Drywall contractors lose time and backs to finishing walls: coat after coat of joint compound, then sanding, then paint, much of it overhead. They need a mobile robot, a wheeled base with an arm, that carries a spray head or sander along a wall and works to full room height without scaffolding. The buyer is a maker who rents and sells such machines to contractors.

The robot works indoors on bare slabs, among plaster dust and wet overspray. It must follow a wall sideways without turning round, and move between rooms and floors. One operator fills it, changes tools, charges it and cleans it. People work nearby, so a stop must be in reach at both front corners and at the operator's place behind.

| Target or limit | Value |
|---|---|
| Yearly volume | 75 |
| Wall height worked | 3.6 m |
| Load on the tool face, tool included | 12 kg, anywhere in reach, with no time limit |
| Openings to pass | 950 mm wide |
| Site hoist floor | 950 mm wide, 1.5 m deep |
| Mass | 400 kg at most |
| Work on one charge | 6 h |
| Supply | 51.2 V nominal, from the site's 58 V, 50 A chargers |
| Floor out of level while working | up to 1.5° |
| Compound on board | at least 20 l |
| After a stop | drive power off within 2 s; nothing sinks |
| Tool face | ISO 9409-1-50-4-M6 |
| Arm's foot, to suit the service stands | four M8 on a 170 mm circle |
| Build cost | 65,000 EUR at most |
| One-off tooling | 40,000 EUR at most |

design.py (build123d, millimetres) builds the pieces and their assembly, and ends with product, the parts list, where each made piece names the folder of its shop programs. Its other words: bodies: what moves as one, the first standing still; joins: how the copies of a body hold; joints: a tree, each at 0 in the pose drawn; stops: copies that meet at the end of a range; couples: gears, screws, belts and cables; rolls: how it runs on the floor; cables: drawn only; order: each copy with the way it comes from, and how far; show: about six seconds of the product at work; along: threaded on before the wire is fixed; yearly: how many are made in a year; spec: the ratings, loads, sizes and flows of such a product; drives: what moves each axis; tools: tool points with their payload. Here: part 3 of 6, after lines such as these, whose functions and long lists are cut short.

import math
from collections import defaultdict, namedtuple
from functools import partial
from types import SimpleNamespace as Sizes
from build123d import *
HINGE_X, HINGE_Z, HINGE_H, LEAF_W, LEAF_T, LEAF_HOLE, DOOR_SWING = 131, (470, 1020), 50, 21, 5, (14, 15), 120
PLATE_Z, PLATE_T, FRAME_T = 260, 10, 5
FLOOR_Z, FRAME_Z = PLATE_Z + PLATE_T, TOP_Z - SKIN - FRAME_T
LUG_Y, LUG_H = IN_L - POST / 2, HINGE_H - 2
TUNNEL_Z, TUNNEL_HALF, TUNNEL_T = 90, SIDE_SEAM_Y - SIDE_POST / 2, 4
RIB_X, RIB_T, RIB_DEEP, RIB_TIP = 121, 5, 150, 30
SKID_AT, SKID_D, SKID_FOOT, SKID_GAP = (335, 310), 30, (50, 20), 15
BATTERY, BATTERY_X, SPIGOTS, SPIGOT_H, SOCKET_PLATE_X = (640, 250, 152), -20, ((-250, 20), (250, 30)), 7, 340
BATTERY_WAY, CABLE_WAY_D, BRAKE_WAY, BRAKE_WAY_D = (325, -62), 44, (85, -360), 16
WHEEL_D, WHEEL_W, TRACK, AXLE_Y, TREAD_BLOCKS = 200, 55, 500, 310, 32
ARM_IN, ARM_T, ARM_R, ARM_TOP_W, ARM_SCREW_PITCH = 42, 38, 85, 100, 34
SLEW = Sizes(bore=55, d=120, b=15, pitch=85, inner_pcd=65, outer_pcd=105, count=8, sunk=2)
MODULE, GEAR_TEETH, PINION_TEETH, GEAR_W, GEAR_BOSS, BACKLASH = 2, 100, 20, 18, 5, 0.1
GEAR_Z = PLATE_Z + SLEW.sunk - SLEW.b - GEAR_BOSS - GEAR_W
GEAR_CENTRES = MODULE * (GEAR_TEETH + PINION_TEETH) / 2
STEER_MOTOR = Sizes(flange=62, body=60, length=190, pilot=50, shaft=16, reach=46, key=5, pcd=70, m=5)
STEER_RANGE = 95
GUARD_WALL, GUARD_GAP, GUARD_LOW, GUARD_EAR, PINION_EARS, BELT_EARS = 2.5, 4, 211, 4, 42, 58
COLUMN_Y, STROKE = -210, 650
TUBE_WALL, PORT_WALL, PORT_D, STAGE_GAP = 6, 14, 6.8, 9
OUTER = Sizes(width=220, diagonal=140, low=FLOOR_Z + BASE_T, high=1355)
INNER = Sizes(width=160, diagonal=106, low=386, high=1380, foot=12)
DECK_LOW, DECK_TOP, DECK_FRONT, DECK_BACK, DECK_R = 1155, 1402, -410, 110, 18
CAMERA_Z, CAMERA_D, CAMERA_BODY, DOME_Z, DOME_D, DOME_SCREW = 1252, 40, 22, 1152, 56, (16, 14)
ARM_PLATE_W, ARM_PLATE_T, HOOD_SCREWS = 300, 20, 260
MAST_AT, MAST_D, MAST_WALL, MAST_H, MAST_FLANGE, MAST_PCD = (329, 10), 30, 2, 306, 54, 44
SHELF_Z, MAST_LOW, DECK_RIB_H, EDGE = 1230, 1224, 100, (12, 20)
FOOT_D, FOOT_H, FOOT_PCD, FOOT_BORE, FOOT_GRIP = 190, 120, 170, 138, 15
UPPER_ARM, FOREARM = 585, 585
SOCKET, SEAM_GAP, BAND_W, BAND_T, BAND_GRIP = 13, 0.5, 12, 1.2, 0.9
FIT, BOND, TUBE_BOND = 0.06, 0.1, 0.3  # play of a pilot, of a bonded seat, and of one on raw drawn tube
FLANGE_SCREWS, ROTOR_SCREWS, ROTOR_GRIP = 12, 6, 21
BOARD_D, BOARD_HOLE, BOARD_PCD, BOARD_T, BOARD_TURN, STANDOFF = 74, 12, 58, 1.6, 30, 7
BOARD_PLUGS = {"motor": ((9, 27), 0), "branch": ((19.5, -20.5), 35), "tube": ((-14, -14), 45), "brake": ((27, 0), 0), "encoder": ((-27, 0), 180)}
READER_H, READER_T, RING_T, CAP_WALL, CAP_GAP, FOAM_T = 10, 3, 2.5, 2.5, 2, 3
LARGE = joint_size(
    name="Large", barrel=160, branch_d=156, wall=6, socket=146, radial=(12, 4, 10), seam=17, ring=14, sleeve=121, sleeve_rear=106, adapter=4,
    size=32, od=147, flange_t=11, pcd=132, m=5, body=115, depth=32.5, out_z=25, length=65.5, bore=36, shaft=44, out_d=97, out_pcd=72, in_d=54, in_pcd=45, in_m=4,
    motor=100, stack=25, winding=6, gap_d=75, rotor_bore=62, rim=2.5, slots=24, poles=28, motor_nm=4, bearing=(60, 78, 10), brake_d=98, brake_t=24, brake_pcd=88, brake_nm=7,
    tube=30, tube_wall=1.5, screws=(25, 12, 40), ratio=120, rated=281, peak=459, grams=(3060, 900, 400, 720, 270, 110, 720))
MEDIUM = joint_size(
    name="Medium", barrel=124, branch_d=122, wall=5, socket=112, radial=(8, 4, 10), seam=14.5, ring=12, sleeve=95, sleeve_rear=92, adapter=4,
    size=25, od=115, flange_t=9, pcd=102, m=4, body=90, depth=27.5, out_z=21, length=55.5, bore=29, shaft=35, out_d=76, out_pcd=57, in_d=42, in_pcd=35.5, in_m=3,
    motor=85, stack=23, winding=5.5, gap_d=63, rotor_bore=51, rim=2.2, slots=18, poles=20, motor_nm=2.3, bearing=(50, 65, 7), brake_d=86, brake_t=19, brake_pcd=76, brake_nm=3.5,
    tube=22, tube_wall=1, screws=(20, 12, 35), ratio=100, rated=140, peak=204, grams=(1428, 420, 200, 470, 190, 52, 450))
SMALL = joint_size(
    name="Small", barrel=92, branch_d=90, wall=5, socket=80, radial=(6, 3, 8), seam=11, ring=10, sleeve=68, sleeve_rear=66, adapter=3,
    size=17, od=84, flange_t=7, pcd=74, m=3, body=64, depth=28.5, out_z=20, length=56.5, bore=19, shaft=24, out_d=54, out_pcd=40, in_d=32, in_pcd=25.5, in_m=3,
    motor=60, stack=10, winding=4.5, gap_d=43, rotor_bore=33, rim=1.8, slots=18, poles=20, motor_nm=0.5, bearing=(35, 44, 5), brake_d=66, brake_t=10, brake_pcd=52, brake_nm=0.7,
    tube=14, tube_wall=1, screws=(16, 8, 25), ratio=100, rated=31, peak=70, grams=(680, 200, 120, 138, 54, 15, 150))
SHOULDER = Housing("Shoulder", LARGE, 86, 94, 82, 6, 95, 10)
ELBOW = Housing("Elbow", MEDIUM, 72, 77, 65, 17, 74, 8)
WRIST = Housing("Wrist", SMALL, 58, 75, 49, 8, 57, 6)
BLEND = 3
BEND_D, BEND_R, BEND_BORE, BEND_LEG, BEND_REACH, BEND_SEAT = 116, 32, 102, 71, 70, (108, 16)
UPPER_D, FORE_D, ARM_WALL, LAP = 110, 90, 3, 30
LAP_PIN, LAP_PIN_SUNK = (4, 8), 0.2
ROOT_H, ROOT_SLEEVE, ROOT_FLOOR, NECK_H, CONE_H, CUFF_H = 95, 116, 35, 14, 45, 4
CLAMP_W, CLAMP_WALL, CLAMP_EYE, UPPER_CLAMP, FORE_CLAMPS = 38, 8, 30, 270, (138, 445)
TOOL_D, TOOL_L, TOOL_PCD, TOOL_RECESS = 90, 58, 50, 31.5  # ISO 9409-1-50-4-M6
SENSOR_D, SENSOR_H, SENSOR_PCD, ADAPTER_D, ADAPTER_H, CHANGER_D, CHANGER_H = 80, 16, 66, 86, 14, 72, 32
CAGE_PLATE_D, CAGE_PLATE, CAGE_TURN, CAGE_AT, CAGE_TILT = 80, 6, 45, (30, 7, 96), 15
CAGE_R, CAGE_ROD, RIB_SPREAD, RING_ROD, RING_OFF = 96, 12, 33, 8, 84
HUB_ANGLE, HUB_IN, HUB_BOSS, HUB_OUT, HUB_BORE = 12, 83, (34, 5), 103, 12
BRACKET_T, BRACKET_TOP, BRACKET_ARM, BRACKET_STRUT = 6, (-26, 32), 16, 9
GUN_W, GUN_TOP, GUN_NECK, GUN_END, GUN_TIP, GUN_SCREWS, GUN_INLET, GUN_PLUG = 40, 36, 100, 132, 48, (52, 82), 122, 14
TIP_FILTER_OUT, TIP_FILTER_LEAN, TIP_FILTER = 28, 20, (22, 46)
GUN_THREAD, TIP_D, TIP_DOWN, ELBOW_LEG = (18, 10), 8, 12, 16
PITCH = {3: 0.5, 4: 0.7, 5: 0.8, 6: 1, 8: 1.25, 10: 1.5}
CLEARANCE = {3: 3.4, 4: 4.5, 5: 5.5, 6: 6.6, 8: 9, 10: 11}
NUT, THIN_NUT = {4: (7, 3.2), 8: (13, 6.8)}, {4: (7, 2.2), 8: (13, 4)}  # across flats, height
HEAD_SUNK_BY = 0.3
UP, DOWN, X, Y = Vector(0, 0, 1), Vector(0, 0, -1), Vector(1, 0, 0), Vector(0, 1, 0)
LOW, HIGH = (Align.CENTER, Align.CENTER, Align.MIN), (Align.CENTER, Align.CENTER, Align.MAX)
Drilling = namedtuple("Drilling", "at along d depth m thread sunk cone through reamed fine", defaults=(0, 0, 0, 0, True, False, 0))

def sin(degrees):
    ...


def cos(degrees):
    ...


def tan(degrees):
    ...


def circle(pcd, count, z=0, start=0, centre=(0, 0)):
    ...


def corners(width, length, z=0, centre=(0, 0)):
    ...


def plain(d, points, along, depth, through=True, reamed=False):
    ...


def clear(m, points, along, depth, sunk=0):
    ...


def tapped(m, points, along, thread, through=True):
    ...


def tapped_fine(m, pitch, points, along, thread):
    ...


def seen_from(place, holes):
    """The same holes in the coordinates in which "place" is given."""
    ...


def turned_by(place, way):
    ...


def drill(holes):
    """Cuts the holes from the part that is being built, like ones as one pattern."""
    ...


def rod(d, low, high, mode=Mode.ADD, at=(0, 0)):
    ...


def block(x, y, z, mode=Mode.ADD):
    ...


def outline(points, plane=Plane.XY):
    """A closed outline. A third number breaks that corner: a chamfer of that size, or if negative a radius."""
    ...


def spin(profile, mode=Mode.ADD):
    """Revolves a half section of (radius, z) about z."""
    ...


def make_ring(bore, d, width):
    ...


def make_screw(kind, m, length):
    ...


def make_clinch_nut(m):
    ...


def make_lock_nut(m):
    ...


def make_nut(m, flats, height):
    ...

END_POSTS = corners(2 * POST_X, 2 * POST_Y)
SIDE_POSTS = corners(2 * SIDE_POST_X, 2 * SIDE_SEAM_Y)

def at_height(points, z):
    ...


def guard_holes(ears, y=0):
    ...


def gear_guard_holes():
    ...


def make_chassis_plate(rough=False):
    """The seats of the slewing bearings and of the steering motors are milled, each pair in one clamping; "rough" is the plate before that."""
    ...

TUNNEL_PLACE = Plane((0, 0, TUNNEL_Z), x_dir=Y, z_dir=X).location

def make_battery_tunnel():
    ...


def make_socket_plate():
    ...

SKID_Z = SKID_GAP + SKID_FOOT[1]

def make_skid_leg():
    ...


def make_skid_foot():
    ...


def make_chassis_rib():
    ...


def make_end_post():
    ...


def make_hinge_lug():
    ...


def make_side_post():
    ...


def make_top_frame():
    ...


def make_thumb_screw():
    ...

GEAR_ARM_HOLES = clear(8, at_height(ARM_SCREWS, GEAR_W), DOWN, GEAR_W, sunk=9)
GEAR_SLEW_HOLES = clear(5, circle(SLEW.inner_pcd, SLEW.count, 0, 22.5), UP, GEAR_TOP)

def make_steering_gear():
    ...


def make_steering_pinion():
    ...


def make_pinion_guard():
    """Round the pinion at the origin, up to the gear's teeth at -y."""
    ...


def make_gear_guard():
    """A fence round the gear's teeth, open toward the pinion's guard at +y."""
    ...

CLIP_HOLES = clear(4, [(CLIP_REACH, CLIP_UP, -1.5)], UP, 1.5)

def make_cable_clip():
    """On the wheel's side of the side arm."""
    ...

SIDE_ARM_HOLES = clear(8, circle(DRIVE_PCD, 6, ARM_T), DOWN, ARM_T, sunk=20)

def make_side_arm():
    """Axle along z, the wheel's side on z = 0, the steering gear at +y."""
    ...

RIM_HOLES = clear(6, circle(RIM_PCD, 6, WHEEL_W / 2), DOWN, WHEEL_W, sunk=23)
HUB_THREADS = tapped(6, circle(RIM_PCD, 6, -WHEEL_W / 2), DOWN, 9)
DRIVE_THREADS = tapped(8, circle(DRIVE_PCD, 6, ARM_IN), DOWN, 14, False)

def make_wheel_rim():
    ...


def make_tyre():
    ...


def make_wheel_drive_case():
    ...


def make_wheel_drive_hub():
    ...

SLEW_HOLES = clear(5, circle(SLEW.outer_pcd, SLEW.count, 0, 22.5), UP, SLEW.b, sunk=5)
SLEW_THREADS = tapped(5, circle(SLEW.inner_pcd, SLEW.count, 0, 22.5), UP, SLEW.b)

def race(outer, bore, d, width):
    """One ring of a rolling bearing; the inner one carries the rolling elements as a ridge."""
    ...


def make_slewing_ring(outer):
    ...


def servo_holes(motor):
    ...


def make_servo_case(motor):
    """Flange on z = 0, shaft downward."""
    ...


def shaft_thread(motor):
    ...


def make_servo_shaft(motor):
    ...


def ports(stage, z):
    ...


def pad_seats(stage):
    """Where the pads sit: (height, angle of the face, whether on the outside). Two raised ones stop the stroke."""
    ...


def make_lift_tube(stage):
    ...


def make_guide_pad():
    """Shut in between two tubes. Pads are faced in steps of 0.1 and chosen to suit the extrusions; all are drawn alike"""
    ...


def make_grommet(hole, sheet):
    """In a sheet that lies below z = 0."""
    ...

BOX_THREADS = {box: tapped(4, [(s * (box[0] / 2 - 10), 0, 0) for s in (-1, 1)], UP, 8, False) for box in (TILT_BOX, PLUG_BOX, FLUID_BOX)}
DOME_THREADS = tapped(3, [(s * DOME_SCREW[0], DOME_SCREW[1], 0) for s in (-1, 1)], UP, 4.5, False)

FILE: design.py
def make_camera():
    with BuildPart() as camera:
        spin([(0, 3), (CAMERA_D / 2 - 5, 3), (CAMERA_D / 2 - 4, 6), (CAMERA_D / 2, 6, 1), (CAMERA_D / 2, 0), (CAMERA_BODY / 2, 0), (CAMERA_BODY / 2, -45), (0, -45)])
    return camera.part


def make_camera_lens():
    with BuildPart() as lens:
        spin([(0, 3), (CAMERA_D / 2 - 5, 3), (CAMERA_D / 2 - 5, 4), (6, 5), (0, 5)])
    return lens.part


def make_dome_lidar():
    with BuildPart() as lidar:
        spin([(0, 0), (DOME_D / 2, 0), (DOME_D / 2, 7, 1), (DOME_D / 2 - 4, 7), (DOME_D / 2 - 4, 32, -22), (0, 32)])
        extrude(outline([(-DOME_D / 2, 14), (0, 26), (DOME_D / 2, 14), (DOME_D / 2, 24), (0, 36), (-DOME_D / 2, 24)]), 14, dir=UP)  # visor
        drill(DOME_THREADS)
    return lidar.part


def make_deck_box(box):
    with BuildPart() as case:
        Box(*box, align=LOW)
        fillet(case.edges().filter_by(Axis.Z), 6)
        chamfer(case.faces().sort_by(Axis.Z)[-1].edges(), 2)
        drill(BOX_THREADS[box])
    return case.part


MAST_FLANGE_PROFILE = [((MAST_D + TUBE_BOND) / 2, 0, 0.5), (MAST_FLANGE / 2, 0, 0.5), (MAST_FLANGE / 2, 7, 0.5), (MAST_D / 2 + 2.5, 7), (MAST_D / 2 + 2.5, 20, 0.5), ((MAST_D + TUBE_BOND) / 2, 20, 0.5)]
MAST_THREADS = tapped(4, circle(MAST_PCD, 3, 0, 180), UP, 7)
LIDAR_HOLES = clear(4, circle(MAST_PCD, 3, 50, 180), DOWN, 50, sunk=45)


MAST_L = DECK_TOP + MAST_H - MAST_LOW


def make_mast():
    return make_ring(MAST_D - 2 * MAST_WALL, MAST_D, MAST_L)


def make_mast_bush():
    r = MAST_D / 2 - MAST_WALL + 0.4
    with BuildPart() as bush:
        spin([(6, -3, -1), (MAST_D / 2, -3, 1), (MAST_D / 2, 0), (r, 0), (r, 10, 1), (6, 10, -1)])
    return bush.part


def make_mast_flange():
    with BuildPart() as flange:
        spin(MAST_FLANGE_PROFILE)
        drill(MAST_THREADS)
    return flange.part


def make_mast_lidar():
    with BuildPart() as lidar:
        spin([(0, 0), (30, 0, 1), (30, 20), (28, 21), (28, 42), (30, 43), (30, 50, 2), (0, 50)])
        drill(LIDAR_HOLES)
    return lidar.part


DOWEL_ANGLE = 22.5
ARM_PLATE_HOLES = (clear(8, ports(INNER, ARM_PLATE_T), DOWN, ARM_PLATE_T, sunk=9) + tapped(6, corners(HOOD_SCREWS, HOOD_SCREWS, ARM_PLATE_T), DOWN, 13, False)
                   + tapped(8, circle(FOOT_PCD, 4, ARM_PLATE_T), DOWN, ARM_PLATE_T) + plain(8, circle(FOOT_PCD, 2, ARM_PLATE_T, DOWEL_ANGLE), DOWN, 12, False, True))


def make_arm_plate():
    with BuildPart() as plate:
        with BuildSketch():
            RectangleRounded(ARM_PLATE_W, ARM_PLATE_W, 20)
        extrude(amount=ARM_PLATE_T)
        drill(ARM_PLATE_HOLES)
    return plate.part


# ================================================================ arm: the seam between two links
# Seen from a seam, z = 0 is the end of the link that holds the socket, and +z leads into that link.
def radial_ways(j):
    return [p.normalized() for p in circle(2, j.radial[0], 0, 180 / j.radial[0])]


def socket_holes(j):
    m = j.radial[1]
    return [Drilling(w * (j.rebate / 2) + UP * (SOCKET / 2), -w, CLEARANCE[m], (j.rebate - j.socket) / 2, m, cone=2.24 * m + 2 * HEAD_SUNK_BY) for w in radial_ways(j)]


def spigot_threads(j):
    _, m, length = j.radial
    thread = length + HEAD_SUNK_BY - (j.rebate - j.socket) / 2 + 1.5 * PITCH[m]
    return [h for w in radial_ways(j) for h in tapped(m, [w * ((j.socket - FIT) / 2) + UP * (SOCKET / 2)], -w, thread, False)]


def socket_profile(j):
    """From the outside of the link round the band's rebate to the floor of the socket."""
    return [(j.branch_d / 2, BAND_W), (j.rebate / 2, BAND_W), (j.rebate / 2, 0), (j.socket / 2, 0, 0.5), (j.socket / 2, SOCKET)]


def cut_socket(j, seam):
    waste = [(j.branch_d / 2 + 6, BAND_W), *socket_profile(j)[1:3], (j.socket / 2 + 0.5, 0), (j.socket / 2, 0.5), (j.socket / 2, SOCKET), (0, SOCKET), (0, -5), (j.branch_d / 2 + 6, -5)]
    revolve(outline(waste, Plane.XZ).moved(seam), Axis.Z.located(seam), mode=Mode.SUBTRACT)
    drill(seen_from(seam, socket_holes(j)))


def make_band(j):
    """Sold 1.5 % under size and stretched onto the rebate, into which it is drawn."""
    return make_ring(j.rebate - 2 * BAND_GRIP, j.branch_d + 0.8, BAND_W + SEAM_GAP - 0.1)


# ================================================================ arm: castings
def seat_z(h):
    return h.out - h.joint.seam


def branch_seam(h):
    return Plane((h.branch, 0, 0), x_dir=UP, z_dir=-X).location


def cap_plane(h):
    """The slanted seam of the cap; its normal points into the cap."""
    return Plane((h.joint.barrel / 2, 0, -h.back), x_dir=Y, z_dir=(-sin(h.slant), 0, -cos(h.slant)))


def housing_body(h, extra=0):
    j = h.joint
    with BuildPart() as body:
        with Locations(Rot(0, 0, 180)):
            rod(j.barrel, -h.back - 10 - extra, h.out - SEAM_GAP + extra)
        with Locations(Plane((0, 0, 0), x_dir=Y, z_dir=X)):
            Cylinder(j.branch_d / 2, h.branch + extra, align=LOW)
        fillet(body.edges().filter_by(GeomType.BSPLINE), BLEND)
    return body.part


def housing_room(h, stock=0, extra=20):
    """What the core leaves, with "stock" to machine from the seats."""
    j = h.joint
    ring_top = seat_z(h) - j.adapter
    ring_low = ring_top - j.ring
    with BuildPart() as room:
        with Locations(Plane((0, 0, 0), x_dir=Y, z_dir=X)):
            Cylinder(j.socket / 2 - 2, h.branch + extra, align=LOW)
        rod(j.barrel - 1, ring_low, h.out + extra, Mode.SUBTRACT)
        inside, pilot, well = j.barrel / 2 - j.wall, j.sleeve / 2 - stock, (j.od + 1) / 2 - stock
        spin([(0, -h.back - extra), (inside, -h.back - extra), (inside, ring_low, -2), (pilot, ring_low), (pilot, ring_top + stock), (well, ring_top + stock), (well, h.out + extra), (0, h.out + extra)])
    return room.part


def housing_threads(h):
    j = h.joint
    return tapped(j.m, circle(j.pcd, FLANGE_SCREWS, seat_z(h) - j.adapter), DOWN, j.ring)


def make_housing(h):
    with BuildPart() as housing:
        add(housing_body(h))
        split(bisect_by=cap_plane(h), keep=Keep.BOTTOM)
        add(housing_room(h), mode=Mode.SUBTRACT)
        cut_socket(h.joint, branch_seam(h))
        drill(housing_threads(h))
    return housing.part


def cap_holes(h):
    floor = seat_z(h) + h.joint.board_z - BOARD_T - STANDOFF
    return clear(3, circle(BOARD_PCD, 3, -h.top, 60), UP, h.top + floor, sunk=h.top + floor - 2)


def make_cap(h):
    r = h.joint.barrel / 2
    with BuildPart() as cap:
        spin([(0, -h.top + 0.6), (r - h.edge - 3.6, -h.top + 0.6), (r - h.edge - 3, -h.top), (r, -h.top, -h.edge), (r, 0), (r - CAP_WALL - 1, 0), (r - CAP_WALL - 1, CAP_WALL + 0.6 - h.top, min(h.edge / 2, 4)), (0, CAP_WALL + 0.6 - h.top)])
        split(bisect_by=cap_plane(h).offset(CAP_GAP), keep=Keep.TOP)
        for hole in cap_holes(h):
            rod(9, 1 - h.top, hole.depth - h.top, at=(hole.at.X, hole.at.Y))
        drill(cap_holes(h))
    return cap.part


def make_cap_seal(h):
    """Foam strip on the housing's rim, drawn at its free thickness."""
    with BuildPart() as seal:
        rod(h.joint.barrel - 1, -h.top - FOAM_T, 0)
        rod(h.joint.barrel - 7, -h.top - FOAM_T, 0, Mode.SUBTRACT)
        split(bisect_by=cap_plane(h), keep=Keep.TOP)
        split(bisect_by=cap_plane(h).offset(FOAM_T), keep=Keep.BOTTOM)
    return seal.part


def bend_solid(d, extra=0):
    """A pipe bend from +z to +x whose inner side closes to a crease."""
    with BuildPart() as bend:
        with BuildSketch(Plane.XY.offset(BEND_R)):
            Circle(d / 2, mode=Mode.ADD)
            with Locations((BEND_R, 0)):
                Rectangle(d, d, align=(Align.MIN, Align.CENTER), mode=Mode.SUBTRACT)
        revolve(axis=Axis((BEND_R, 0, BEND_R), -Y), revolution_arc=90)
        rod(d, BEND_R, BEND_LEG + extra)
        with Locations(Plane((BEND_R, 0, 0), x_dir=UP, z_dir=X)):
            Cylinder(d / 2, BEND_REACH + extra - BEND_R, align=LOW)
    return bend.part


def lap_pins(d, z, wall):
    """Two radial dowels clock each bonded lap, so that the axes at the ends of a link are parallel"""
    return [h for s in (-1, 1) for h in plain(LAP_PIN[0], [(0, s * d / 2, z)], Y * -s, wall, reamed=True)]


BEND_SEAM = Plane((0, 0, BEND_LEG), x_dir=X, z_dir=DOWN).location
CONE_SEAM = Plane((BEND_REACH, 0, 0), x_dir=UP, z_dir=-X).location
BEND_PINS = seen_from(CONE_SEAM, lap_pins(BEND_D, BEND_SEAT[1] / 2, (BEND_D - BEND_SEAT[0]) / 2))

def bend_body(extra=0):
    j = MEDIUM
    with BuildPart() as body:
        add(bend_solid(BEND_D, extra))
        spin([(0, BEND_LEG - 30), (BEND_D / 2 - 1, BEND_LEG - 30), (j.branch_d / 2, BEND_LEG - BAND_W - 3), (j.branch_d / 2, BEND_LEG + extra), (0, BEND_LEG + extra)])
    return body.part


def make_forearm_bend():
    with BuildPart() as bend:
        add(bend_body())
        add(bend_solid(BEND_BORE, 10), mode=Mode.SUBTRACT)
        cut_socket(MEDIUM, BEND_SEAM)
        with Locations(Plane((BEND_REACH, 0, 0), z_dir=X)):
            Cylinder(BEND_SEAT[0] / 2, BEND_SEAT[1], align=HIGH, mode=Mode.SUBTRACT)
        drill(BEND_PINS)
    return bend.part


# ================================================================ arm: inside a joint
def sleeve_profile(j):
    step, winding = -j.depth - 0.5, j.motor / 2 - 1
    outside = [(j.od / 2, 0, 0.3), (j.od / 2, -j.adapter, 0.3), ((j.sleeve - FIT) / 2, -j.adapter), ((j.sleeve - FIT) / 2, step - 3, 0.5), (j.sleeve_rear / 2, step - 3), (j.sleeve_rear / 2, j.rear_z, 0.5)]
    inside = [(j.bearing[1] / 2 - 1.5, j.rear_z), (j.bearing[1] / 2 - 1.5, j.wall_z - j.bearing[2]), (j.bearing[1] / 2 + 0.015, j.wall_z - j.bearing[2]), (j.bearing[1] / 2 + 0.015, j.wall_z, 0.3),
              (winding, j.wall_z), (winding, j.stack_z), (j.motor / 2 + 0.025, j.stack_z), (j.motor / 2 + 0.025, step, 0.5), (j.body / 2, step), (j.body / 2, 0, 0.5)]
    return outside + inside


def lead_gap(j):
    return j.sleeve_rear / 2 + 6


def before_socket(name, distance):
    """On the board, so far in front of a socket's mouth."""
    mouth, facing = BOARD_PLUGS[name]
    return Vector(mouth) + Vector(cos(facing), sin(facing)) * distance


def lead_rim(j, name):
    """Where the lead from a socket turns down past the board's edge."""
    mouth = before_socket(name, 0)
    along = mouth.dot(before_socket(name, 1) - mouth)
    return before_socket(name, math.sqrt(lead_gap(j) ** 2 - mouth.length ** 2 + along ** 2) - along)


def lead_angle(j, name):
    rim = lead_rim(j, name)
    return round(-math.degrees(math.atan2(rim.Y, rim.X))) - BOARD_TURN


def sleeve_holes(j):
    return (clear(j.m, circle(j.pcd, FLANGE_SCREWS), DOWN, j.adapter) + tapped(3, circle(j.brake_pcd, 3, j.rear_z), UP, j.wall_z - j.rear_z)
            + seen_from(Rot(0, 0, lead_angle(j, "motor")), plain(5, [(j.sleeve_rear / 2, 0, j.wall_z + 3)], -X, (j.sleeve_rear - j.motor) / 2 + 1.2)))  # the last for the motor's lead, whose plug is soldered on afterwards


def make_motor_sleeve(j):
    with BuildPart() as sleeve:
        spin(sleeve_profile(j))
        drill(sleeve_holes(j))
    return sleeve.part


def rotor_shaft_profile(j):
    bore, seat, shoulder, journal = j.bore / 2 - 1.5, (j.rotor_bore - 0.03) / 2, max(j.bearing[0], j.rotor_bore) / 2 + 1.5, j.bearing[0] / 2 - 0.015
    pilot, end = (j.bore - 0.02) / 2, j.wall_z - j.bearing[2] - 0.5
    return [(bore, j.input_z + 3, 0.3), (pilot, j.input_z + 3, 0.3), (pilot, j.input_z), (seat, j.input_z, 0.3), (seat, j.stack_z - 2), (shoulder, j.stack_z - 2), (shoulder, j.wall_z + 0.5),
            (journal, j.wall_z + 0.5), (journal, end, 0.3), ((j.hub - FIT) / 2, end), ((j.hub - FIT) / 2, j.shaft_z, 0.3), (bore, j.shaft_z, 0.3)]


def rotor_shaft_holes(j):
    length = j.input_z - j.shaft_z
    return clear(j.in_m, circle(j.in_pcd, ROTOR_SCREWS, j.shaft_z, 30), UP, length, sunk=length - ROTOR_GRIP)


def make_rotor_shaft(j):
    with BuildPart() as shaft:
        spin(rotor_shaft_profile(j))
        block((j.hub / 2 - 1, j.hub), (-j.hub, j.hub), (j.shaft_z, j.rear_z), Mode.SUBTRACT)  # flat that drives the brake disc
        drill(rotor_shaft_holes(j))
    return shaft.part


FLANGE_BOSS, TUBE_SHOULDER, BUSH_WALL = 4, 1, 1


def output_flange_profile(j):
    r, tube, bore, top = (j.socket - FIT) / 2, (j.tube + FIT) / 2, j.tube / 2 - j.tube_wall, j.flange_z + FLANGE_BOSS
    return [(tube, top - TUBE_SHOULDER), (bore, top - TUBE_SHOULDER), (bore, top, 0.3), (tube + 4, top, 0.5), (tube + 4, j.flange_z), (r, j.flange_z, 0.6), (r, j.seam + SEAM_GAP, 0.3),
            (j.body / 2 + 0.5, j.seam + SEAM_GAP), (j.body / 2 + 0.5, j.out_z - 0.7), (j.out_d / 2 + 0.02, j.out_z - 0.7), (j.out_d / 2 + 0.02, j.out_z), (j.shaft / 2 + 1, j.out_z), (j.shaft / 2 + 1, j.out_z + 1.5), (tube, j.out_z + 1.5, 0.3)]


def output_screw_holes(j):
    return clear(j.m, circle(j.out_pcd, FLANGE_SCREWS, j.flange_z), DOWN, j.flange_z - j.out_z)


def output_flange_holes(j):
    return output_screw_holes(j) + seen_from(Pos(0, 0, j.seam), spigot_threads(j))


def make_output_flange(j):
    with BuildPart() as flange:
        spin(output_flange_profile(j))
        drill(output_flange_holes(j))
    return flange.part


def cable_tube_length(j):
    """From its shoulder in the output flange through the bush in the encoder reader."""
    return j.flange_z + FLANGE_BOSS - TUBE_SHOULDER - j.reader_z


def make_cable_tube(j):
    return make_ring(j.tube - 2 * j.tube_wall, j.tube, cable_tube_length(j))


def reducer_holes(j):
    return clear(j.m, circle(j.pcd, FLANGE_SCREWS, j.flange_t), DOWN, j.flange_t)


def reducer_output_threads(j):
    return tapped(j.m, circle(j.out_pcd, FLANGE_SCREWS, j.out_z), DOWN, 1.5 * j.m, False)


def reducer_input_threads(j):
    return tapped(j.in_m, circle(j.in_pcd, ROTOR_SCREWS, j.input_z, 30), UP, 4.5, False)


def make_reducer_case(j):
    with BuildPart() as case:
        r, inner, track = j.body / 2 - 0.01, j.out_d / 2 + 0.1, (j.out_z + 2) / 2
        spin([(j.shaft / 2 + 0.1, -j.depth), (r, -j.depth, 0.8), (r, 0), (j.od / 2, 0), (j.od / 2, j.flange_t), (r, j.flange_t), (r, j.out_z - 1, 0.8), (inner, j.out_z - 1),
              (inner, track + 3), (inner + 3, track), (inner, track - 3), (inner, 2), (j.shaft / 2 + 0.1, 2)])
        drill(reducer_holes(j))
    return case.part


def make_reducer_output(j):
    with BuildPart() as disc:
        r, track = j.out_d / 2, (j.out_z + 2) / 2
        spin([(j.shaft / 2 + 0.1, 2.3), (r, 2.3, 0.5), (r, track - 3), (r + 3, track), (r, track + 3), (r, j.out_z, 0.2), (j.shaft / 2 + 0.1, j.out_z)])
        drill(reducer_output_threads(j))
    return disc.part


def make_wave_generator(j):
    with BuildPart() as shaft:
        spin([(j.bore / 2, j.input_z), (j.in_d / 2, j.input_z), (j.in_d / 2, -j.depth - 0.4), (j.shaft / 2, -j.depth - 0.4), (j.shaft / 2, j.out_z + 1, 0.5), (j.bore / 2, j.out_z + 1)])
        drill(reducer_input_threads(j))
    return shaft.part


def make_stator(j):
    with BuildPart() as stator:
        rod(j.motor, 0, j.stack)
        rod(j.gap_d, 0, j.stack, Mode.SUBTRACT)
        with PolarLocations(j.gap_d / 2, j.slots):
            Box(2.4, 1.2, j.stack, align=LOW, mode=Mode.SUBTRACT)
    return stator.part


def make_windings(j):
    inner, outer = j.gap_d / 2 + 1.3, j.motor / 2 - j.rim
    with BuildPart() as windings:
        for foot, head in ((0, -j.winding), (j.stack, j.stack + j.winding)):
            spin([(inner, foot), (outer, foot), (outer, head, 1.4), (inner, head, 1.4)])
        with Locations((0, 0, -j.winding), (0, 0, j.stack + j.winding)):
            with PolarLocations((outer + inner) / 2, j.slots):
                Box(outer - inner + 2, 1, j.winding * 1.5, mode=Mode.SUBTRACT)
    return windings.part


def make_rotor(j):
    r = j.gap_d / 2 - 0.6
    with BuildPart() as rotor:
        rod(2 * r, -2, j.stack + 2)
        rod(j.rotor_bore, -2, j.stack + 2, Mode.SUBTRACT)
        with Locations((0, 0, -2)):
            with PolarLocations(r, j.poles):
                Box(r - j.rotor_bore / 2, 0.5, j.stack + 4, align=LOW, mode=Mode.SUBTRACT)
    return rotor.part


def make_rotor_bearing(j, outer):
    with BuildPart() as ring:
        race(outer, *j.bearing)
    return ring.part


def brake_disc_d(j):
    return j.brake_pcd - 7


def make_brake_body(j):
    r, disc = j.hub / 2 + 1, brake_disc_d(j) / 2 + 0.5
    with BuildPart() as body:  # friction plate, room for the disc, armature and coil
        spin([(j.bearing[1] / 2 - 1.5, j.rear_z), (j.brake_d / 2, j.rear_z), (j.brake_d / 2, j.brake_z, 0.5), (r, j.brake_z), (r, j.rear_z - 4.6), (disc, j.rear_z - 4.6), (disc, j.rear_z - 1.5), (j.bearing[1] / 2 - 1.5, j.rear_z - 1.5)])
        drill(clear(3, circle(j.brake_pcd, 3, j.brake_z), UP, j.brake_t))
    return body.part


def make_brake_disc(j):
    with BuildPart() as disc:
        rod(brake_disc_d(j), j.rear_z - 4.55, j.rear_z - 1.55)
        rod(j.hub, j.brake_z, j.rear_z, Mode.SUBTRACT)
        block((j.hub / 2 - 0.97, j.hub / 2 + 1), (-j.hub / 4, j.hub / 4), (j.rear_z - 4.55, j.rear_z - 1.55))
    return disc.part


def reader_holes(j):
    return clear(3, circle(j.brake_pcd, 3, j.reader_z), UP, READER_H)


def reader_threads(j):
    return tapped(3, circle(BOARD_PCD, 3, j.reader_z, 60), UP, READER_T if j is LARGE else 5, j is LARGE)


def make_encoder_reader(j):
    r, lid = j.hub / 2 + 4.5, j.reader_z + READER_T
    with BuildPart() as reader:
        spin([(r, j.brake_z), (j.brake_d / 2, j.brake_z), (j.brake_d / 2, j.reader_z, 0.5), (j.tube / 2 + BUSH_WALL, j.reader_z), (j.tube / 2 + BUSH_WALL, lid), (r, lid)])
        drill(reader_holes(j) + reader_threads(j))
    return reader.part


STANDOFF_THREAD = tapped(3, [(0, 0, STANDOFF)], DOWN, 5, False)
STANDOFF_STUD = 4.5


def make_standoff():
    with BuildPart() as standoff:
        with BuildSketch():
            RegularPolygon(2.75, 6, major_radius=False)
        extrude(amount=STANDOFF)
        rod(3, -STANDOFF_STUD, 0)
        drill(STANDOFF_THREAD)
    return standoff.part


BOARD_SCREWS, BOARD_SCREW_HOLE = circle(BOARD_PCD, 3, BOARD_T, 60 - BOARD_TURN), 3.2


def make_driver_board():
    with BuildPart() as board:
        rod(BOARD_D, 0, BOARD_T)
        rod(BOARD_HOLE, 0, BOARD_T, Mode.SUBTRACT)
        drill(plain(BOARD_SCREW_HOLE, BOARD_SCREWS, DOWN, BOARD_T))
    return board.part


# ================================================================ arm: foot, tubes and collars
FOOT_SEAM = Plane((0, 0, FOOT_H), x_dir=X, z_dir=DOWN).location
FOOT_PROFILE = [(FOOT_BORE / 2, 0, 1), (FOOT_D / 2, 0, 1), (FOOT_D / 2, 26, 2), (FOOT_D / 2 - 5.5, 26), (FOOT_D / 2 - 5.5, 52, -60), (LARGE.branch_d / 2, 92, -30), *[(p[0], FOOT_H - p[1], *p[2:]) for p in socket_profile(LARGE)], (FOOT_BORE / 2, FOOT_H - SOCKET)]
FOOT_SCREW_HOLES = clear(8, circle(FOOT_PCD, 4, 100), DOWN, 100, sunk=100 - FOOT_GRIP)
FOOT_CABLE_WAY, FOOT_CABLE_Z = Vector(cos(67.5), sin(67.5), 0), 13
FOOT_JIG_HOLES = (seen_from(FOOT_SEAM, socket_holes(LARGE)) + plain(8.1, circle(FOOT_PCD, 2, 0, DOWEL_ANGLE), UP, 10, False)
                  + tapped_fine(16, 1.5, [FOOT_CABLE_WAY * (FOOT_D / 2) + UP * FOOT_CABLE_Z], -FOOT_CABLE_WAY, (FOOT_D - FOOT_BORE) / 2 + 0.5))


def make_arm_foot():
    with BuildPart() as foot:
        spin(FOOT_PROFILE)
        drill(FOOT_SCREW_HOLES + FOOT_JIG_HOLES)
    return foot.part


def make_gland():  # with a slotted insert for the flat cable
    with BuildPart() as gland:
        spin([(0, -8), (8, -8), (8, 0), (7.6, 0), (7.6, 5.5), (10.6, 5.5), (10.6, 19), (7.6, 25), (0, 25)])
        with BuildSketch():
            RegularPolygon(9.5, 6, major_radius=False)
        extrude(amount=3.5)
        rod(10, -8, 25, Mode.SUBTRACT)
    return gland.part


def spigot_profile(j, bore):
    return [(bore / 2, SOCKET, 0.5), ((j.socket - FIT) / 2, SOCKET, 0.6), ((j.socket - FIT) / 2, 0)]


def lap_profile(tube, top, way=-1):
    """The spigot that is bonded into a tube, and its bore."""
    r = (tube - TUBE_BOND) / 2 - ARM_WALL
    return [(r, top), (r, top + way * LAP, 0.6), (r - 3, top + way * LAP, 0.5)]


ROOT_PROFILE = [*spigot_profile(LARGE, 122), (LARGE.branch_d / 2, 0), (LARGE.branch_d / 2, -5, 1), (ROOT_SLEEVE / 2, -19, -22), (ROOT_SLEEVE / 2, -ROOT_H, 1),
                ((UPPER_D + TUBE_BOND) / 2, -ROOT_H, 0.5), ((UPPER_D + TUBE_BOND) / 2, -ROOT_FLOOR), (UPPER_D / 2 - ARM_WALL, -ROOT_FLOOR), (UPPER_D / 2 - ARM_WALL, -10), (61, -1)]
NECK_PROFILE = [*spigot_profile(MEDIUM, UPPER_D - 2 * ARM_WALL - 14), (MEDIUM.branch_d / 2, 0), (MEDIUM.branch_d / 2, -3), (UPPER_D / 2, -NECK_H), *lap_profile(UPPER_D, -NECK_H),
                ((UPPER_D - TUBE_BOND) / 2 - ARM_WALL - 3, -4), (UPPER_D / 2 - ARM_WALL - 7, 0)]
CUFF_PROFILE = [*spigot_profile(SMALL, 64), (FORE_D / 2, 0), (FORE_D / 2, -CUFF_H), *lap_profile(FORE_D, -CUFF_H), ((FORE_D - TUBE_BOND) / 2 - ARM_WALL - 3, -8), (32, -1)]
CONE_PROFILE = [(BEND_SEAT[0] / 2 - 3, BEND_SEAT[1] - 0.5, 0.5), ((BEND_SEAT[0] - BOND) / 2, BEND_SEAT[1] - 0.5, 0.6), ((BEND_SEAT[0] - BOND) / 2, 0), (BEND_D / 2, 0), (BEND_D / 2, -14, -20), (FORE_D / 2 + 1, -CONE_H),
                *lap_profile(FORE_D, -CONE_H), ((FORE_D - TUBE_BOND) / 2 - ARM_WALL - 3, -CONE_H + 2), (BEND_SEAT[0] / 2 - 3, -12)]
UPPER_TUBE_L = UPPER_ARM - SHOULDER.branch - ROOT_FLOOR - ELBOW.branch - NECK_H
FORE_TUBE_L = FOREARM - BEND_REACH - CONE_H - WRIST.branch - CUFF_H


def collar_threads(j, profile):
    wall = (j.socket - FIT) / 2 - profile[0][0]
    return [h._replace(depth=wall, thread=wall, through=True) for h in spigot_threads(j)]


def inner_pins(tube, top):
    return lap_pins(tube - TUBE_BOND - 2 * ARM_WALL, top - LAP / 2, 3)


ROOT_PINS = lap_pins(ROOT_SLEEVE, LAP / 2 - ROOT_H, (ROOT_SLEEVE - UPPER_D) / 2)
ROOT_HOLES = collar_threads(LARGE, ROOT_PROFILE) + ROOT_PINS
NECK_HOLES = collar_threads(MEDIUM, NECK_PROFILE) + inner_pins(UPPER_D, -NECK_H)
CUFF_HOLES = collar_threads(SMALL, CUFF_PROFILE) + inner_pins(FORE_D, -CUFF_H)
CONE_HOLES = lap_pins(BEND_SEAT[0] - BOND, BEND_SEAT[1] / 2, 3) + inner_pins(FORE_D, -CONE_H)
UPPER_TUBE_PINS = lap_pins(UPPER_D, LAP / 2, ARM_WALL) + lap_pins(UPPER_D, UPPER_TUBE_L + ROOT_FLOOR - ROOT_H + LAP / 2, ARM_WALL)
FORE_TUBE_PINS = lap_pins(FORE_D, LAP / 2, ARM_WALL) + lap_pins(FORE_D, FORE_TUBE_L - LAP / 2, ARM_WALL)


def make_collar(profile, holes):
    with BuildPart() as collar:
        spin(profile)
        drill(holes)
    return collar.part


def make_arm_tube(d, length, holes):
    with BuildPart() as tube:
        rod(d, 0, length)
        rod(d - 2 * ARM_WALL, 0, length, Mode.SUBTRACT)
        drill(holes)
    return tube.part


CLAMP_LUG, CLAMP_SLIT = 22, 3


def clamp_holes(d):
    return clear(5, [(CLAMP_LUG / 2, d / 2 + CLAMP_WALL + 5, 0)], -X, CLAMP_LUG)


def clamp_eye(d):
    return d / 2 + CLAMP_WALL + CLAMP_EYE / 2 + 18


def make_hose_clamp(d):
    """A slit band along z with an eye for the hoses at +x and its screw at +y."""
    outer = d / 2 + CLAMP_WALL
    with BuildPart() as clamp:
        with BuildSketch():
            Circle(outer)
            with Locations((0, outer)):
                RectangleRounded(CLAMP_LUG, 24, 3)
        extrude(amount=CLAMP_W / 2, both=True)
        with BuildSketch():
            SlotCenterPoint((clamp_eye(d) / 2, 0), (clamp_eye(d), 0), CLAMP_EYE + 10)
            with Locations((clamp_eye(d), 0)):
                Circle(CLAMP_EYE / 2, mode=Mode.SUBTRACT)
        extrude(amount=CLAMP_W / 2 - 7, both=True)
        rod(d, -CLAMP_W, CLAMP_W, Mode.SUBTRACT)
        block((-CLAMP_SLIT / 2, CLAMP_SLIT / 2), (0, d), (-CLAMP_W, CLAMP_W), Mode.SUBTRACT)
        drill(clamp_holes(d))
    return clamp.part


def make_dowel(d, length):
    with BuildPart() as dowel:
        spin([(0, 0), (d / 2, 0, 0.6), (d / 2, length, 0.6), (0, length)])
    return dowel.part


# ================================================================ tool: +z leads away from the wrist
TOOL_PROFILE = [(TOOL_RECESS / 2, TOOL_L, 0.5), (TOOL_D / 2, TOOL_L, 1.5), *socket_profile(SMALL), (SMALL.socket / 2 - 3, SOCKET), (SMALL.socket / 2 - 3, TOOL_L - 14), (8, TOOL_L - 14), (8, TOOL_L - 6), (TOOL_RECESS / 2, TOOL_L - 6)]
TOOL_DOWEL_AT = circle(TOOL_PCD, 1, TOOL_L)
TOOL_FLANGE_HOLES = (socket_holes(SMALL) + tapped(6, circle(TOOL_PCD, 4, TOOL_L, 45), DOWN, 14) + plain(6, TOOL_DOWEL_AT, DOWN, 14, reamed=True))
SENSOR_HOLES = clear(6, circle(TOOL_PCD, 4, SENSOR_H, 45), DOWN, SENSOR_H, sunk=7)
SENSOR_TOOL_THREADS = tapped(5, circle(SENSOR_PCD, 4, SENSOR_H), DOWN, 10, False)
ADAPTER_PROFILE = [(TOOL_RECESS / 2, 0, 0.5), (ADAPTER_D / 2, 0, 1), (ADAPTER_D / 2, ADAPTER_H, 1), (TOOL_RECESS / 2, ADAPTER_H, 0.5)]
ADAPTER_HOLES = clear(5, circle(SENSOR_PCD, 4, ADAPTER_H), DOWN, ADAPTER_H, sunk=6) + tapped(6, circle(TOOL_PCD, 4, ADAPTER_H, 45), DOWN, ADAPTER_H)
CHANGER_HOLES = clear(6, circle(TOOL_PCD, 4, CHANGER_H, 45), DOWN, CHANGER_H, sunk=22)
CHANGER_THREADS = tapped(6, circle(TOOL_PCD, 4, CHANGER_H), DOWN, 12, False)
CAGE_PLATE_HOLES = clear(6, circle(TOOL_PCD, 4, CAGE_PLATE), DOWN, CAGE_PLATE)
# The cage is a ball whose axis lies tilted across the gun: four ribs from hub to hub, two hoops between them and a ring on them. The fan of spray leaves between the lower ribs.
RIB_TURNS = [a + s * RIB_SPREAD for a in (0, 180) for s in (-1, 1)]
RIB_ANGLE, HOOP_ANGLE = 90 - HUB_ANGLE, 90 - RIB_SPREAD - math.degrees(math.asin(CAGE_ROD / 2 / CAGE_R))
CAGE_RING_R = math.sqrt((CAGE_R + (CAGE_ROD + RING_ROD) / 2 - 0.03) ** 2 - RING_OFF ** 2)
HUB_CONE = [(z * tan(HUB_ANGLE), z) for z in (HUB_IN + HUB_BOSS[1], HUB_OUT - 3)]  # square to the ribs' ends
HUB_PROFILE = [(HUB_BORE / 2, HUB_IN, 0.5), (HUB_BOSS[0] / 2, HUB_IN, 0.5), (HUB_BOSS[0] / 2, HUB_CONE[0][1]), *HUB_CONE, (HUB_CONE[1][0], HUB_OUT, 1.5), (HUB_BORE / 2, HUB_OUT, 0.5)]


def make_tool_flange():
    with BuildPart() as flange:
        spin(TOOL_PROFILE)
        drill(TOOL_FLANGE_HOLES)
    return flange.part


def make_force_sensor():
    with BuildPart() as sensor:
        pilot = (TOOL_RECESS - FIT) / 2
        spin([(6, -3), (pilot, -3, 0.5), (pilot, 0), (SENSOR_D / 2, 0, 1), (SENSOR_D / 2, SENSOR_H, 1), (pilot, SENSOR_H), (pilot, SENSOR_H + 3, 0.5), (6, SENSOR_H + 3)])
        drill(SENSOR_HOLES + SENSOR_TOOL_THREADS + plain(6.05, at_height(TOOL_DOWEL_AT, 0), UP, 6, False))
    return sensor.part


def make_tool_adapter():
    with BuildPart() as adapter:
        spin(ADAPTER_PROFILE)
        drill(ADAPTER_HOLES)
    return adapter.part


def make_tool_changer():
    with BuildPart() as changer:
        r, pilot = CHANGER_D / 2, (TOOL_RECESS - FIT) / 2
        spin([(6, -3), (pilot, -3, 0.5), (pilot, 0), (r, 0, 1), (r, 14), (r - 1, 15), (r, 16), (r, CHANGER_H, 1), (6, CHANGER_H)])
        block((r - 2, r + 8), (-5, 5), (4, 26))  # locking lever
        drill(CHANGER_HOLES + CHANGER_THREADS)
    return changer.part


def make_cage_plate():
    with BuildPart() as plate:
        rod(CAGE_PLATE_D, 0, CAGE_PLATE)
        drill(CAGE_PLATE_HOLES)
    return plate.part


BRACKET_HOLES = clear(6, [(CAGE_AT[0], z, BRACKET_T) for z in GUN_SCREWS], DOWN, BRACKET_T)
GUN_THREADS = tapped(6, [(0, -GUN_W / 2, z) for z in GUN_SCREWS], Y, 9, False)
GUN_PORT = tapped(10, [(GUN_W / 2, 0, GUN_INLET)], -X, 9, False)


def on_cage_axis(along, beside):
    return (CAGE_AT[0] + along * cos(CAGE_TILT) - beside * sin(CAGE_TILT), CAGE_AT[2] + along * sin(CAGE_TILT) + beside * cos(CAGE_TILT))


def make_gun_bracket():
    """A spine for the gun, with an arm to one hub and a braced arm to the other."""
    left, right, half = CAGE_AT[0] - GUN_W / 2, CAGE_AT[0] + GUN_W / 2, BRACKET_ARM / 2
    (x, z), root = on_cage_axis(-HUB_IN, -half), on_cage_axis(GUN_W / 2, -half)[1]
    with BuildPart() as bracket:
        with BuildSketch():
            add(outline([(BRACKET_TOP[0], CAGE_PLATE), (BRACKET_TOP[1], CAGE_PLATE), (right, GUN_TOP), (right, root, -5), on_cage_axis(HUB_IN, -half), on_cage_axis(HUB_IN, half),
                         (left, GUN_END, -10), on_cage_axis(-HUB_IN, half), (x, z), (left, z, -5), (left, GUN_TOP, -10)]))
            add(outline([(x + BRACKET_STRUT / 2, z + BRACKET_STRUT, -2), (left, z + BRACKET_STRUT, -3), (left, GUN_END - 1.5 * BRACKET_STRUT, -3)]), mode=Mode.SUBTRACT)
        extrude(amount=BRACKET_T)
        drill(BRACKET_HOLES)
    return bracket.part


def make_cage_hub():
    with BuildPart() as hub:
        spin(HUB_PROFILE)
    return hub.part


def make_cage_ring():
    with BuildPart() as ring:
        Torus(CAGE_RING_R, RING_ROD / 2)
    return ring.part


def make_cage_bow(angle):
    """Rod rolled about z, so many degrees to either side of x."""
    start = Vector(cos(angle), -sin(angle), 0)
    with BuildPart() as bow:
        with BuildSketch(Plane(start * CAGE_R, x_dir=start, z_dir=UP.cross(start))):
            Circle(CAGE_ROD / 2)
        revolve(axis=Axis.Z, revolution_arc=2 * angle)
    return bow.part


def make_spray_gun():
    """Solenoid and needle housing."""
    with BuildPart() as gun:
        block((-GUN_W / 2, GUN_W / 2), (-GUN_W / 2, GUN_W / 2), (GUN_TOP, GUN_NECK))
        fillet(gun.edges().filter_by(Axis.Z), 6)
        fillet(gun.faces().sort_by(Axis.Z)[0].edges(), 5)
        rod(GUN_PLUG, GUN_TOP - 10, GUN_TOP + 6, at=(GUN_PLUG, 0))
        rod(GUN_THREAD[0], GUN_NECK - GUN_THREAD[1], GUN_NECK, Mode.SUBTRACT)
        drill(GUN_THREADS)
    return gun.part


def make_gun_head():
    end = GUN_END
    with BuildPart() as head:
        block((-GUN_W / 2, GUN_W / 2), (-GUN_W / 2, GUN_W / 2), (GUN_NECK, end))
        chamfer(head.edges().filter_by(Axis.Z), 4)
        spin([(0, end), (11, end), (11, end + 4), (16, end + 4, 1), (16, end + 20), (12, end + 24), (21, end + GUN_TIP), (18, end + GUN_TIP), (6, end + 30), (0, end + 30)])  # 7/8 in nut and tip guard
        rod(GUN_THREAD[0], GUN_NECK - GUN_THREAD[1], GUN_NECK)
        drill(GUN_PORT + plain(TIP_D - 0.03, [(0, 16, end + TIP_DOWN)], -Y, 22, False))
    return head.part


def make_spray_tip():
    """Reversible: it is pushed into the guard's seal, and its knob turns it round to blow out a clog."""
    with BuildPart() as tip:
        spin([(0, -6), (TIP_D / 2, -6, 0.5), (TIP_D / 2, 17), (8, 17, 1), (8, 26, -3), (0, 26)])
    return tip.part


ELBOW_AXIS = Plane((0, 0, TIP_FILTER_OUT), z_dir=(cos(TIP_FILTER_LEAN), 0, sin(TIP_FILTER_LEAN))).location
ELBOW_PORT = seen_from(ELBOW_AXIS, tapped(10, [(0, 0, ELBOW_LEG)], DOWN, 9, False))
PORT_STUD = [(True, 10, PITCH[10], 0, -8)]


def make_swivel_elbow():
    with BuildPart() as elbow:
        spin([(0, -8), (5, -8), (5, 0), (9, 0, 0.5), (9, 9, 0.5), (6, 9), (6, TIP_FILTER_OUT), (0, TIP_FILTER_OUT)])
        with Locations(ELBOW_AXIS):
            Sphere(10)
            Cylinder(8, ELBOW_LEG, align=LOW)
        drill(ELBOW_PORT)
    return elbow.part


def make_tip_filter():
    d, length = TIP_FILTER
    with BuildPart() as housing:
        spin([(0, -8), (5, -8), (5, 0), (d / 2, 0, 3), (d / 2, length - 8, 2), (8, length - 8), (8, length), (0, length)])  # 1/4 in hose port
    return housing.part


# ================================================================ the list of pieces, their places and the order of assembly
PIECES, SHAPES, PLACES, BODIES, JOINS, ORDER = {}, {}, defaultdict(list), defaultdict(list), [], []
JOINTS, COUPLES, DRIVES, STOPS, WHEELS, OPEN_JOINTS = [], [], [], [], [], []
STEEL, SHEET, ALLOY, CASTING, STAINLESS = "mild steel S235", "aluminium 5052-H32", "aluminium 6061-T6", "aluminium A356", "stainless steel 304"
LIGHT, BLACK, GREY, BRIGHT, NYLON = "#dcd8d0 paint", "#141414 paint", "#3b3b3e paint", "aluminium", "black plastic"
HERE = Location()


def listed(vector):
    return [round(v, 4) for v in Vector(vector)]


def made(name, material, finish, shape, *args):
    PIECES[name] = {"folder": name.lower().replace(" ", "_"), "material": material, "finish": finish}
    SHAPES[name] = partial(shape, *args)
    return name


def bought(name, what, material, finish, grams, shape, *args, holes=(), threads=()):
    """holes: its tapped holes; threads: others, as (male, diameter, pitch, z from, z to)."""
    PIECES[name] = {"bought": what, "material": material, "finish": finish, "grams": grams}
    found = [{"male": False, "d": h.m, "pitch": PITCH[h.m], "from": listed(h.at), "to": listed(h.at + h.along * h.thread)} for h in holes]
    found += [{"male": male, "d": d, "pitch": pitch, "from": [0, 0, a], "to": [0, 0, b]} for male, d, pitch, a, b in threads]
    if found:
        PIECES[name]["threads"] = found
    SHAPES[name] = partial(shape, *args)
    return name


def standard(name, size, shape, *args):
    PIECES[name], SHAPES[name] = {"bought": size}, partial(shape, *args)
    return name


def copy_of(name, place, body):
    PLACES[name].append(place)
    copy = f"{name}-{len(PLACES[name])}"
    BODIES[body].append(copy)
    return copy


def bring(steps, copies, way=None, travel=0):
    steps.append({"put": list(copies), **({"from": listed(way), "travel": travel} if way else {})})


def fit(steps, name, place, body, way=None, travel=0, **joins):
    """One copy in one step; each further word is a kind of join, with the copies that it is joined to."""
    copy = copy_of(name, place, body)
    bring(steps, [copy], way, travel)
    for kind, others in joins.items():
        JOINS.extend([copy, other, kind] for other in ([others] if isinstance(others, str) else others))
    return copy


def fit_group(steps, name, group, way=None, travel=0, path=None):
    steps.append({"group": name, "steps": group})
    steps.append({"put": ["@" + name], "path": [listed(p) for p in path]}) if path else bring(steps, ["@" + name], way, travel)


def screw_in(steps, length, place, holes, body, kind="ISO4762", onward=()):
    """A screw in each hole, those from one side in one step; "onward" is the rest of their way out of a closed room."""
    sides = defaultdict(list)
    for h in seen_from(place, holes):
        head = "ISO10642" if h.cone else kind
        name = {"ISO4762": "Cap", "ISO7380": "Button", "ISO10642": "Countersunk"}[head] + f" screw M{h.m}x{length}"
        standard(name, f"{head} M{h.m}x{length}", make_screw, head, h.m, length)
        seat = h.at + h.along * (HEAD_SUNK_BY if h.cone else h.sunk)
        sides[tuple(listed(-h.along))].append(copy_of(name, Plane(seat, z_dir=-h.along).location, body))
    for way, copies in sides.items():
        travel = length + holes[0].sunk + 2
        steps.append({"put": copies, "path": [listed(Vector(way) * travel), *map(listed, onward)]}) if onward else bring(steps, copies, way, travel)
    return [c for copies in sides.values() for c in copies]


def hinge(name, on, moves, at, axis, limits=None):
    JOINTS.append({"name": name, "type": "hinge", "on": on, "moves": moves, "at": listed(at), "axis": listed(axis), **({"range": list(limits)} if limits else {})})


def frame(origin, x_dir, z_dir):
    return Plane(origin, x_dir=x_dir, z_dir=z_dir).location


def across(x):
    """For a plate that is drawn in the product's y and z."""
    return frame((x, 0, 0), Y, X)


def shaft_end(steps, place, body):
    """The washer and screw that hold a hub against its shoulder; z = 0 is the hub's free face."""
    fit(steps, bought("End washer", "shaft end washer 5.5 x 24 x 2", STEEL, "zinc steel", 7, make_ring, 5.5, 24, 2), place * Pos(0, 0, -2), body, turned_by(place, DOWN), 10)
    screw_in(steps, 12, place, clear(5, [(0, 0, -2)], UP, 2), body)


def clinch_nuts(steps, holes, sheet, body, m=4):
    for h in holes:
        fit(steps, standard(f"Clinch nut M{m}", f"CLINCH M{m}", make_clinch_nut, m), Plane(h.at + h.along * h.depth, z_dir=h.along).location, body, h.along, 10, press=sheet)


def lock_nut(steps, m, at, way, x_dir, body):
    fit(steps, standard(f"Lock nut M{m}", f"ISO7040 M{m}", make_lock_nut, m), frame(at, x_dir, way), body, way, 14)


def jammed_nuts(steps, m, at, way, body):
    for name, size, (flats, height), lift in ((f"Nut M{m}", "ISO4032", NUT[m], 0), (f"Thin nut M{m}", "ISO4035", THIN_NUT[m], NUT[m][1])):
        fit(steps, standard(name, f"{size} M{m}", make_nut, m, flats, height), frame(at + way * lift, X, way), body, way, 20)


def thumb_screws(steps, place, holes):
    screw = bought("Thumb screw", "flat knurled thumb screw M4 x 8, head 20", STEEL, "zinc steel", 13, make_thumb_screw, threads=[(True, 4, PITCH[4], 0, -8)])
    bring(steps, [copy_of(screw, place * Pos(h.at), "base") for h in holes], turned_by(place, UP), 12)


def fit_grommet(steps, hole, sheet, place, body, way):
    grommet = bought(f"Grommet {hole}x{sheet}", f"rubber grommet for a {hole} mm hole in {sheet} mm sheet", "rubber EPDM", "black rubber", sheet + 1, make_grommet, hole, sheet)
    fit(steps, grommet, place, body, way, sheet + 6)


def build_frame():
    """Stitch welded in a jig, so that the seats of the bearings and the column stay flat, then powder coated."""
    plate = fit(ORDER, made("Chassis plate", STEEL, BLACK, make_chassis_plate), Pos(0, 0, PLATE_Z), "base")
    steps = []
    tunnel = fit(steps, made("Battery tunnel", STEEL, BLACK, make_battery_tunnel), TUNNEL_PLACE, "base", weld=plate)
    fit(steps, made("Socket plate", STEEL, BLACK, make_socket_plate), across(SOCKET_PLATE_X), "base", X, 40, weld=tunnel)
    fit_group(ORDER, "tunnel", steps, DOWN, 30)
    posts = [fit(ORDER, made("End post", STEEL, BLACK, make_end_post), Pos(p) * Rot(0, 0, 180 * (p.Y > 0)), "base", Y * math.copysign(1, p.Y), 70, weld=plate) for p in END_POSTS]
    for p, post in zip(END_POSTS, posts):
        way = math.copysign(1, p.Y)
        x = math.copysign(RIB_X + RIB_T / 2, p.X) - way * RIB_T / 2
        fit(ORDER, made("Chassis rib", STEEL, BLACK, make_chassis_rib), frame((x, way * TUNNEL_HALF, PLATE_Z), Y * way, X * way), "base", DOWN, 190, weld=[plate, tunnel, post])
        for z in HINGE_Z if way < 0 else ():
            fit(ORDER, made("Hinge lug", STEEL, BLACK, make_hinge_lug), Pos(p.X, -LUG_Y, z), "base", -Y, 20, weld=post)
    posts += [fit(ORDER, made("Side post", STEEL, BLACK, make_side_post), Pos(p) * Rot(0, 0, 180 * (p.X < 0)), "base", X * math.copysign(1, p.X), 40, weld=[plate, tunnel]) for p in SIDE_POSTS]
    fit(ORDER, made("Top frame", STEEL, BLACK, make_top_frame), Pos(0, 0, FRAME_Z), "base", UP, 20, weld=posts)
    foot = bought("Skid foot", "machine foot 50 x 20 with M10 stud, 5 kN", "PA6", NYLON, 55, make_skid_foot, threads=[(True, 10, PITCH[10], 0, 20)])
    for side in (-1, 1):  # they run clear of the floor, and catch the rear corners if a wheel lifts
        place = Pos(side * SKID_AT[0], SKID_AT[1], SKID_Z)
        fit(ORDER, made("Skid leg", STEEL, BLACK, make_skid_leg), place, "base", DOWN, 20, weld=plate)
        fit(ORDER, foot, place, "base", DOWN, 25)
    fit_grommet(ORDER, BRAKE_WAY_D, PLATE_T, Pos(*BRAKE_WAY, FLOOR_Z), "base", UP)

def build_wheel_module(name, x, y, turn, side):
    fork, wheel, pinion_body = f"{name} fork", f"{name} wheel", f"{name} pinion"
    module = Pos(x, y, 0) * Rot(0, 0, turn)
    axle, ring, gear_at = module * frame((0, 0, WHEEL_D / 2), Y, X), module * Pos(0, 0, PLATE_Z + SLEW.sunk - SLEW.b), module * Pos(0, 0, GEAR_Z)
    out = turned_by(module, X)
    what = "bolted crossed roller bearing 55 x 120 x 15, static 29.5 kN"
    bring(ORDER, [copy_of(bought("Slewing bearing outer", what, "bearing steel", "steel", 631, make_slewing_ring, True), ring, "base"),
                  copy_of(bought("Slewing bearing inner", what, "bearing steel", "steel", 369, make_slewing_ring, False, holes=SLEW_THREADS), ring, fork)], DOWN, 180)
    screw_in(ORDER, 20, ring, SLEW_HOLES, "base")
    guard = Pos(x, y, 0) * Rot(0, 0, 180 * (side < 0))
    fit(ORDER, made("Gear guard", "PA12", NYLON, make_gear_guard), guard, "base", DOWN, 190)
    screw_in(ORDER, 12, guard, gear_guard_holes(), "base")
    steps = []
    gear = fit(steps, made("Steering gear", "steel C45", "blackened steel", make_steering_gear), gear_at, fork)
    fit(steps, made("Side arm", ALLOY, BRIGHT, make_side_arm), axle * Pos(0, 0, ARM_IN), fork, DOWN, 20)
    screw_in(steps, 25, gear_at, GEAR_ARM_HOLES, fork)
    fit(steps, bought("Cable clip", "P-clip for 7 mm cable", "PA6", NYLON, 1, make_cable_clip), axle * Pos(0, 0, ARM_IN), fork, -out, 10)
    screw_in(steps, 8, axle * Pos(0, 0, ARM_IN), CLIP_HOLES, fork)
    fit_group(ORDER, fork, steps, DOWN, 180)
    screw_in(ORDER, 35, gear_at, GEAR_SLEW_HOLES, fork)
    motor, what = Pos(x, y + side * GEAR_CENTRES, FLOOR_Z), "servo gearmotor 48 V 200 W, planetary gearbox 20 to 1, 12 N m, absolute encoder, brake"
    keyed = Rot(0, 0, 180 / PINION_TEETH)
    servo = [copy_of(bought("Steering motor case", what, "aluminium", BLACK, 2400, make_servo_case, STEER_MOTOR), motor, "base"),
             copy_of(bought("Steering motor shaft", what, "steel", "steel", 165, make_servo_shaft, STEER_MOTOR, holes=shaft_thread(STEER_MOTOR)), motor * keyed, pinion_body)]
    bring(ORDER, servo, UP, 60)
    screw_in(ORDER, 16, motor, servo_holes(STEER_MOTOR), "base", onward=[UP * STEER_MOTOR.length, Y * -side * 320])
    hub = motor * keyed * Pos(0, 0, -STEER_MOTOR.reach - 1)
    pinion = fit(ORDER, made("Steering pinion", "steel C45", "blackened steel", make_steering_pinion), hub, pinion_body, DOWN, 180)
    shaft_end(ORDER, hub, pinion_body)
    guard *= Pos(0, GEAR_CENTRES, 0)
    fit(ORDER, made("Pinion guard", "PA12", NYLON, make_pinion_guard), guard, "base", DOWN, 190)
    screw_in(ORDER, 12, guard, guard_holes(PINION_EARS), "base")
    steps, what = [], "brushless hub motor 48 V 400 W with planetary gearbox 25 to 1, 60 N m, brake, encoder"
    drive = [copy_of(bought("Wheel drive case", what, "steel", "dark grey paint", 4600, make_wheel_drive_case, holes=DRIVE_THREADS), axle, fork),
             copy_of(bought("Wheel drive hub", what, "steel", "blackened steel", 2500, make_wheel_drive_hub, holes=HUB_THREADS), axle, wheel)]
    bring(steps, drive)
    rim = fit(steps, made("Wheel rim", ALLOY, BRIGHT, make_wheel_rim), axle, wheel, out, 80)
    screw_in(steps, 40, axle, RIM_HOLES, wheel)
    tyre = fit(steps, bought("Tyre", "treaded polyurethane tyre 200 x 55, 92 Shore A, 500 kg", "polyurethane", "#6f6a64 plastic", 650, make_tyre), axle, wheel, out, 80, glue=rim)  # the tyre maker casts it onto the primed rim
    fit_group(ORDER, wheel, steps, path=[-out * 6, DOWN * 220])
    screw_in(ORDER, 30, axle * Pos(0, 0, ARM_IN), SIDE_ARM_HOLES, fork)
    hinge(f"{name} steer", "base", fork, (x, y, PLATE_Z), UP, (-STEER_RANGE, STEER_RANGE))
    hinge(pinion_body, "base", pinion_body, motor.position, UP)
    hinge(wheel, fork, wheel, axle.position, X)
    COUPLES.append({"follows": pinion_body, "drive": f"{name} steer", "ratio": -GEAR_TEETH / PINION_TEETH, "between": [pinion, gear]})
    DRIVES.append({"joint": f"{name} steer", "by": servo, "rated": 55, "peak": 110, "speed": 90, "brake": True})
    DRIVES.append({"joint": wheel, "by": drive, "rated": 60, "peak": 90, "speed": 286, "brake": True})
    WHEELS.append([wheel, tyre])


COLUMN = Pos(0, COLUMN_Y, 0)


def padded_tube(name, stage, body):
    steps = []
    tube = fit(steps, made(name, "aluminium 6063-T6", BLACK if stage is OUTER else BRIGHT, make_lift_tube, stage), COLUMN, body)
    pads = []
    for z, angle, outside in pad_seats(stage):
        normal = Vector(cos(angle), sin(angle), 0)
        pegs = -normal if outside else normal
        place = COLUMN * frame(normal * (stage.width / 2 - TUBE_WALL * (not outside)) + UP * z, UP.cross(normal), pegs)
        pads.append(fit(steps, made("Guide pad", "acetal (POM)", "white plastic", make_guide_pad), place, body, -pegs, 8, press=tube))
    return steps, tube, pads
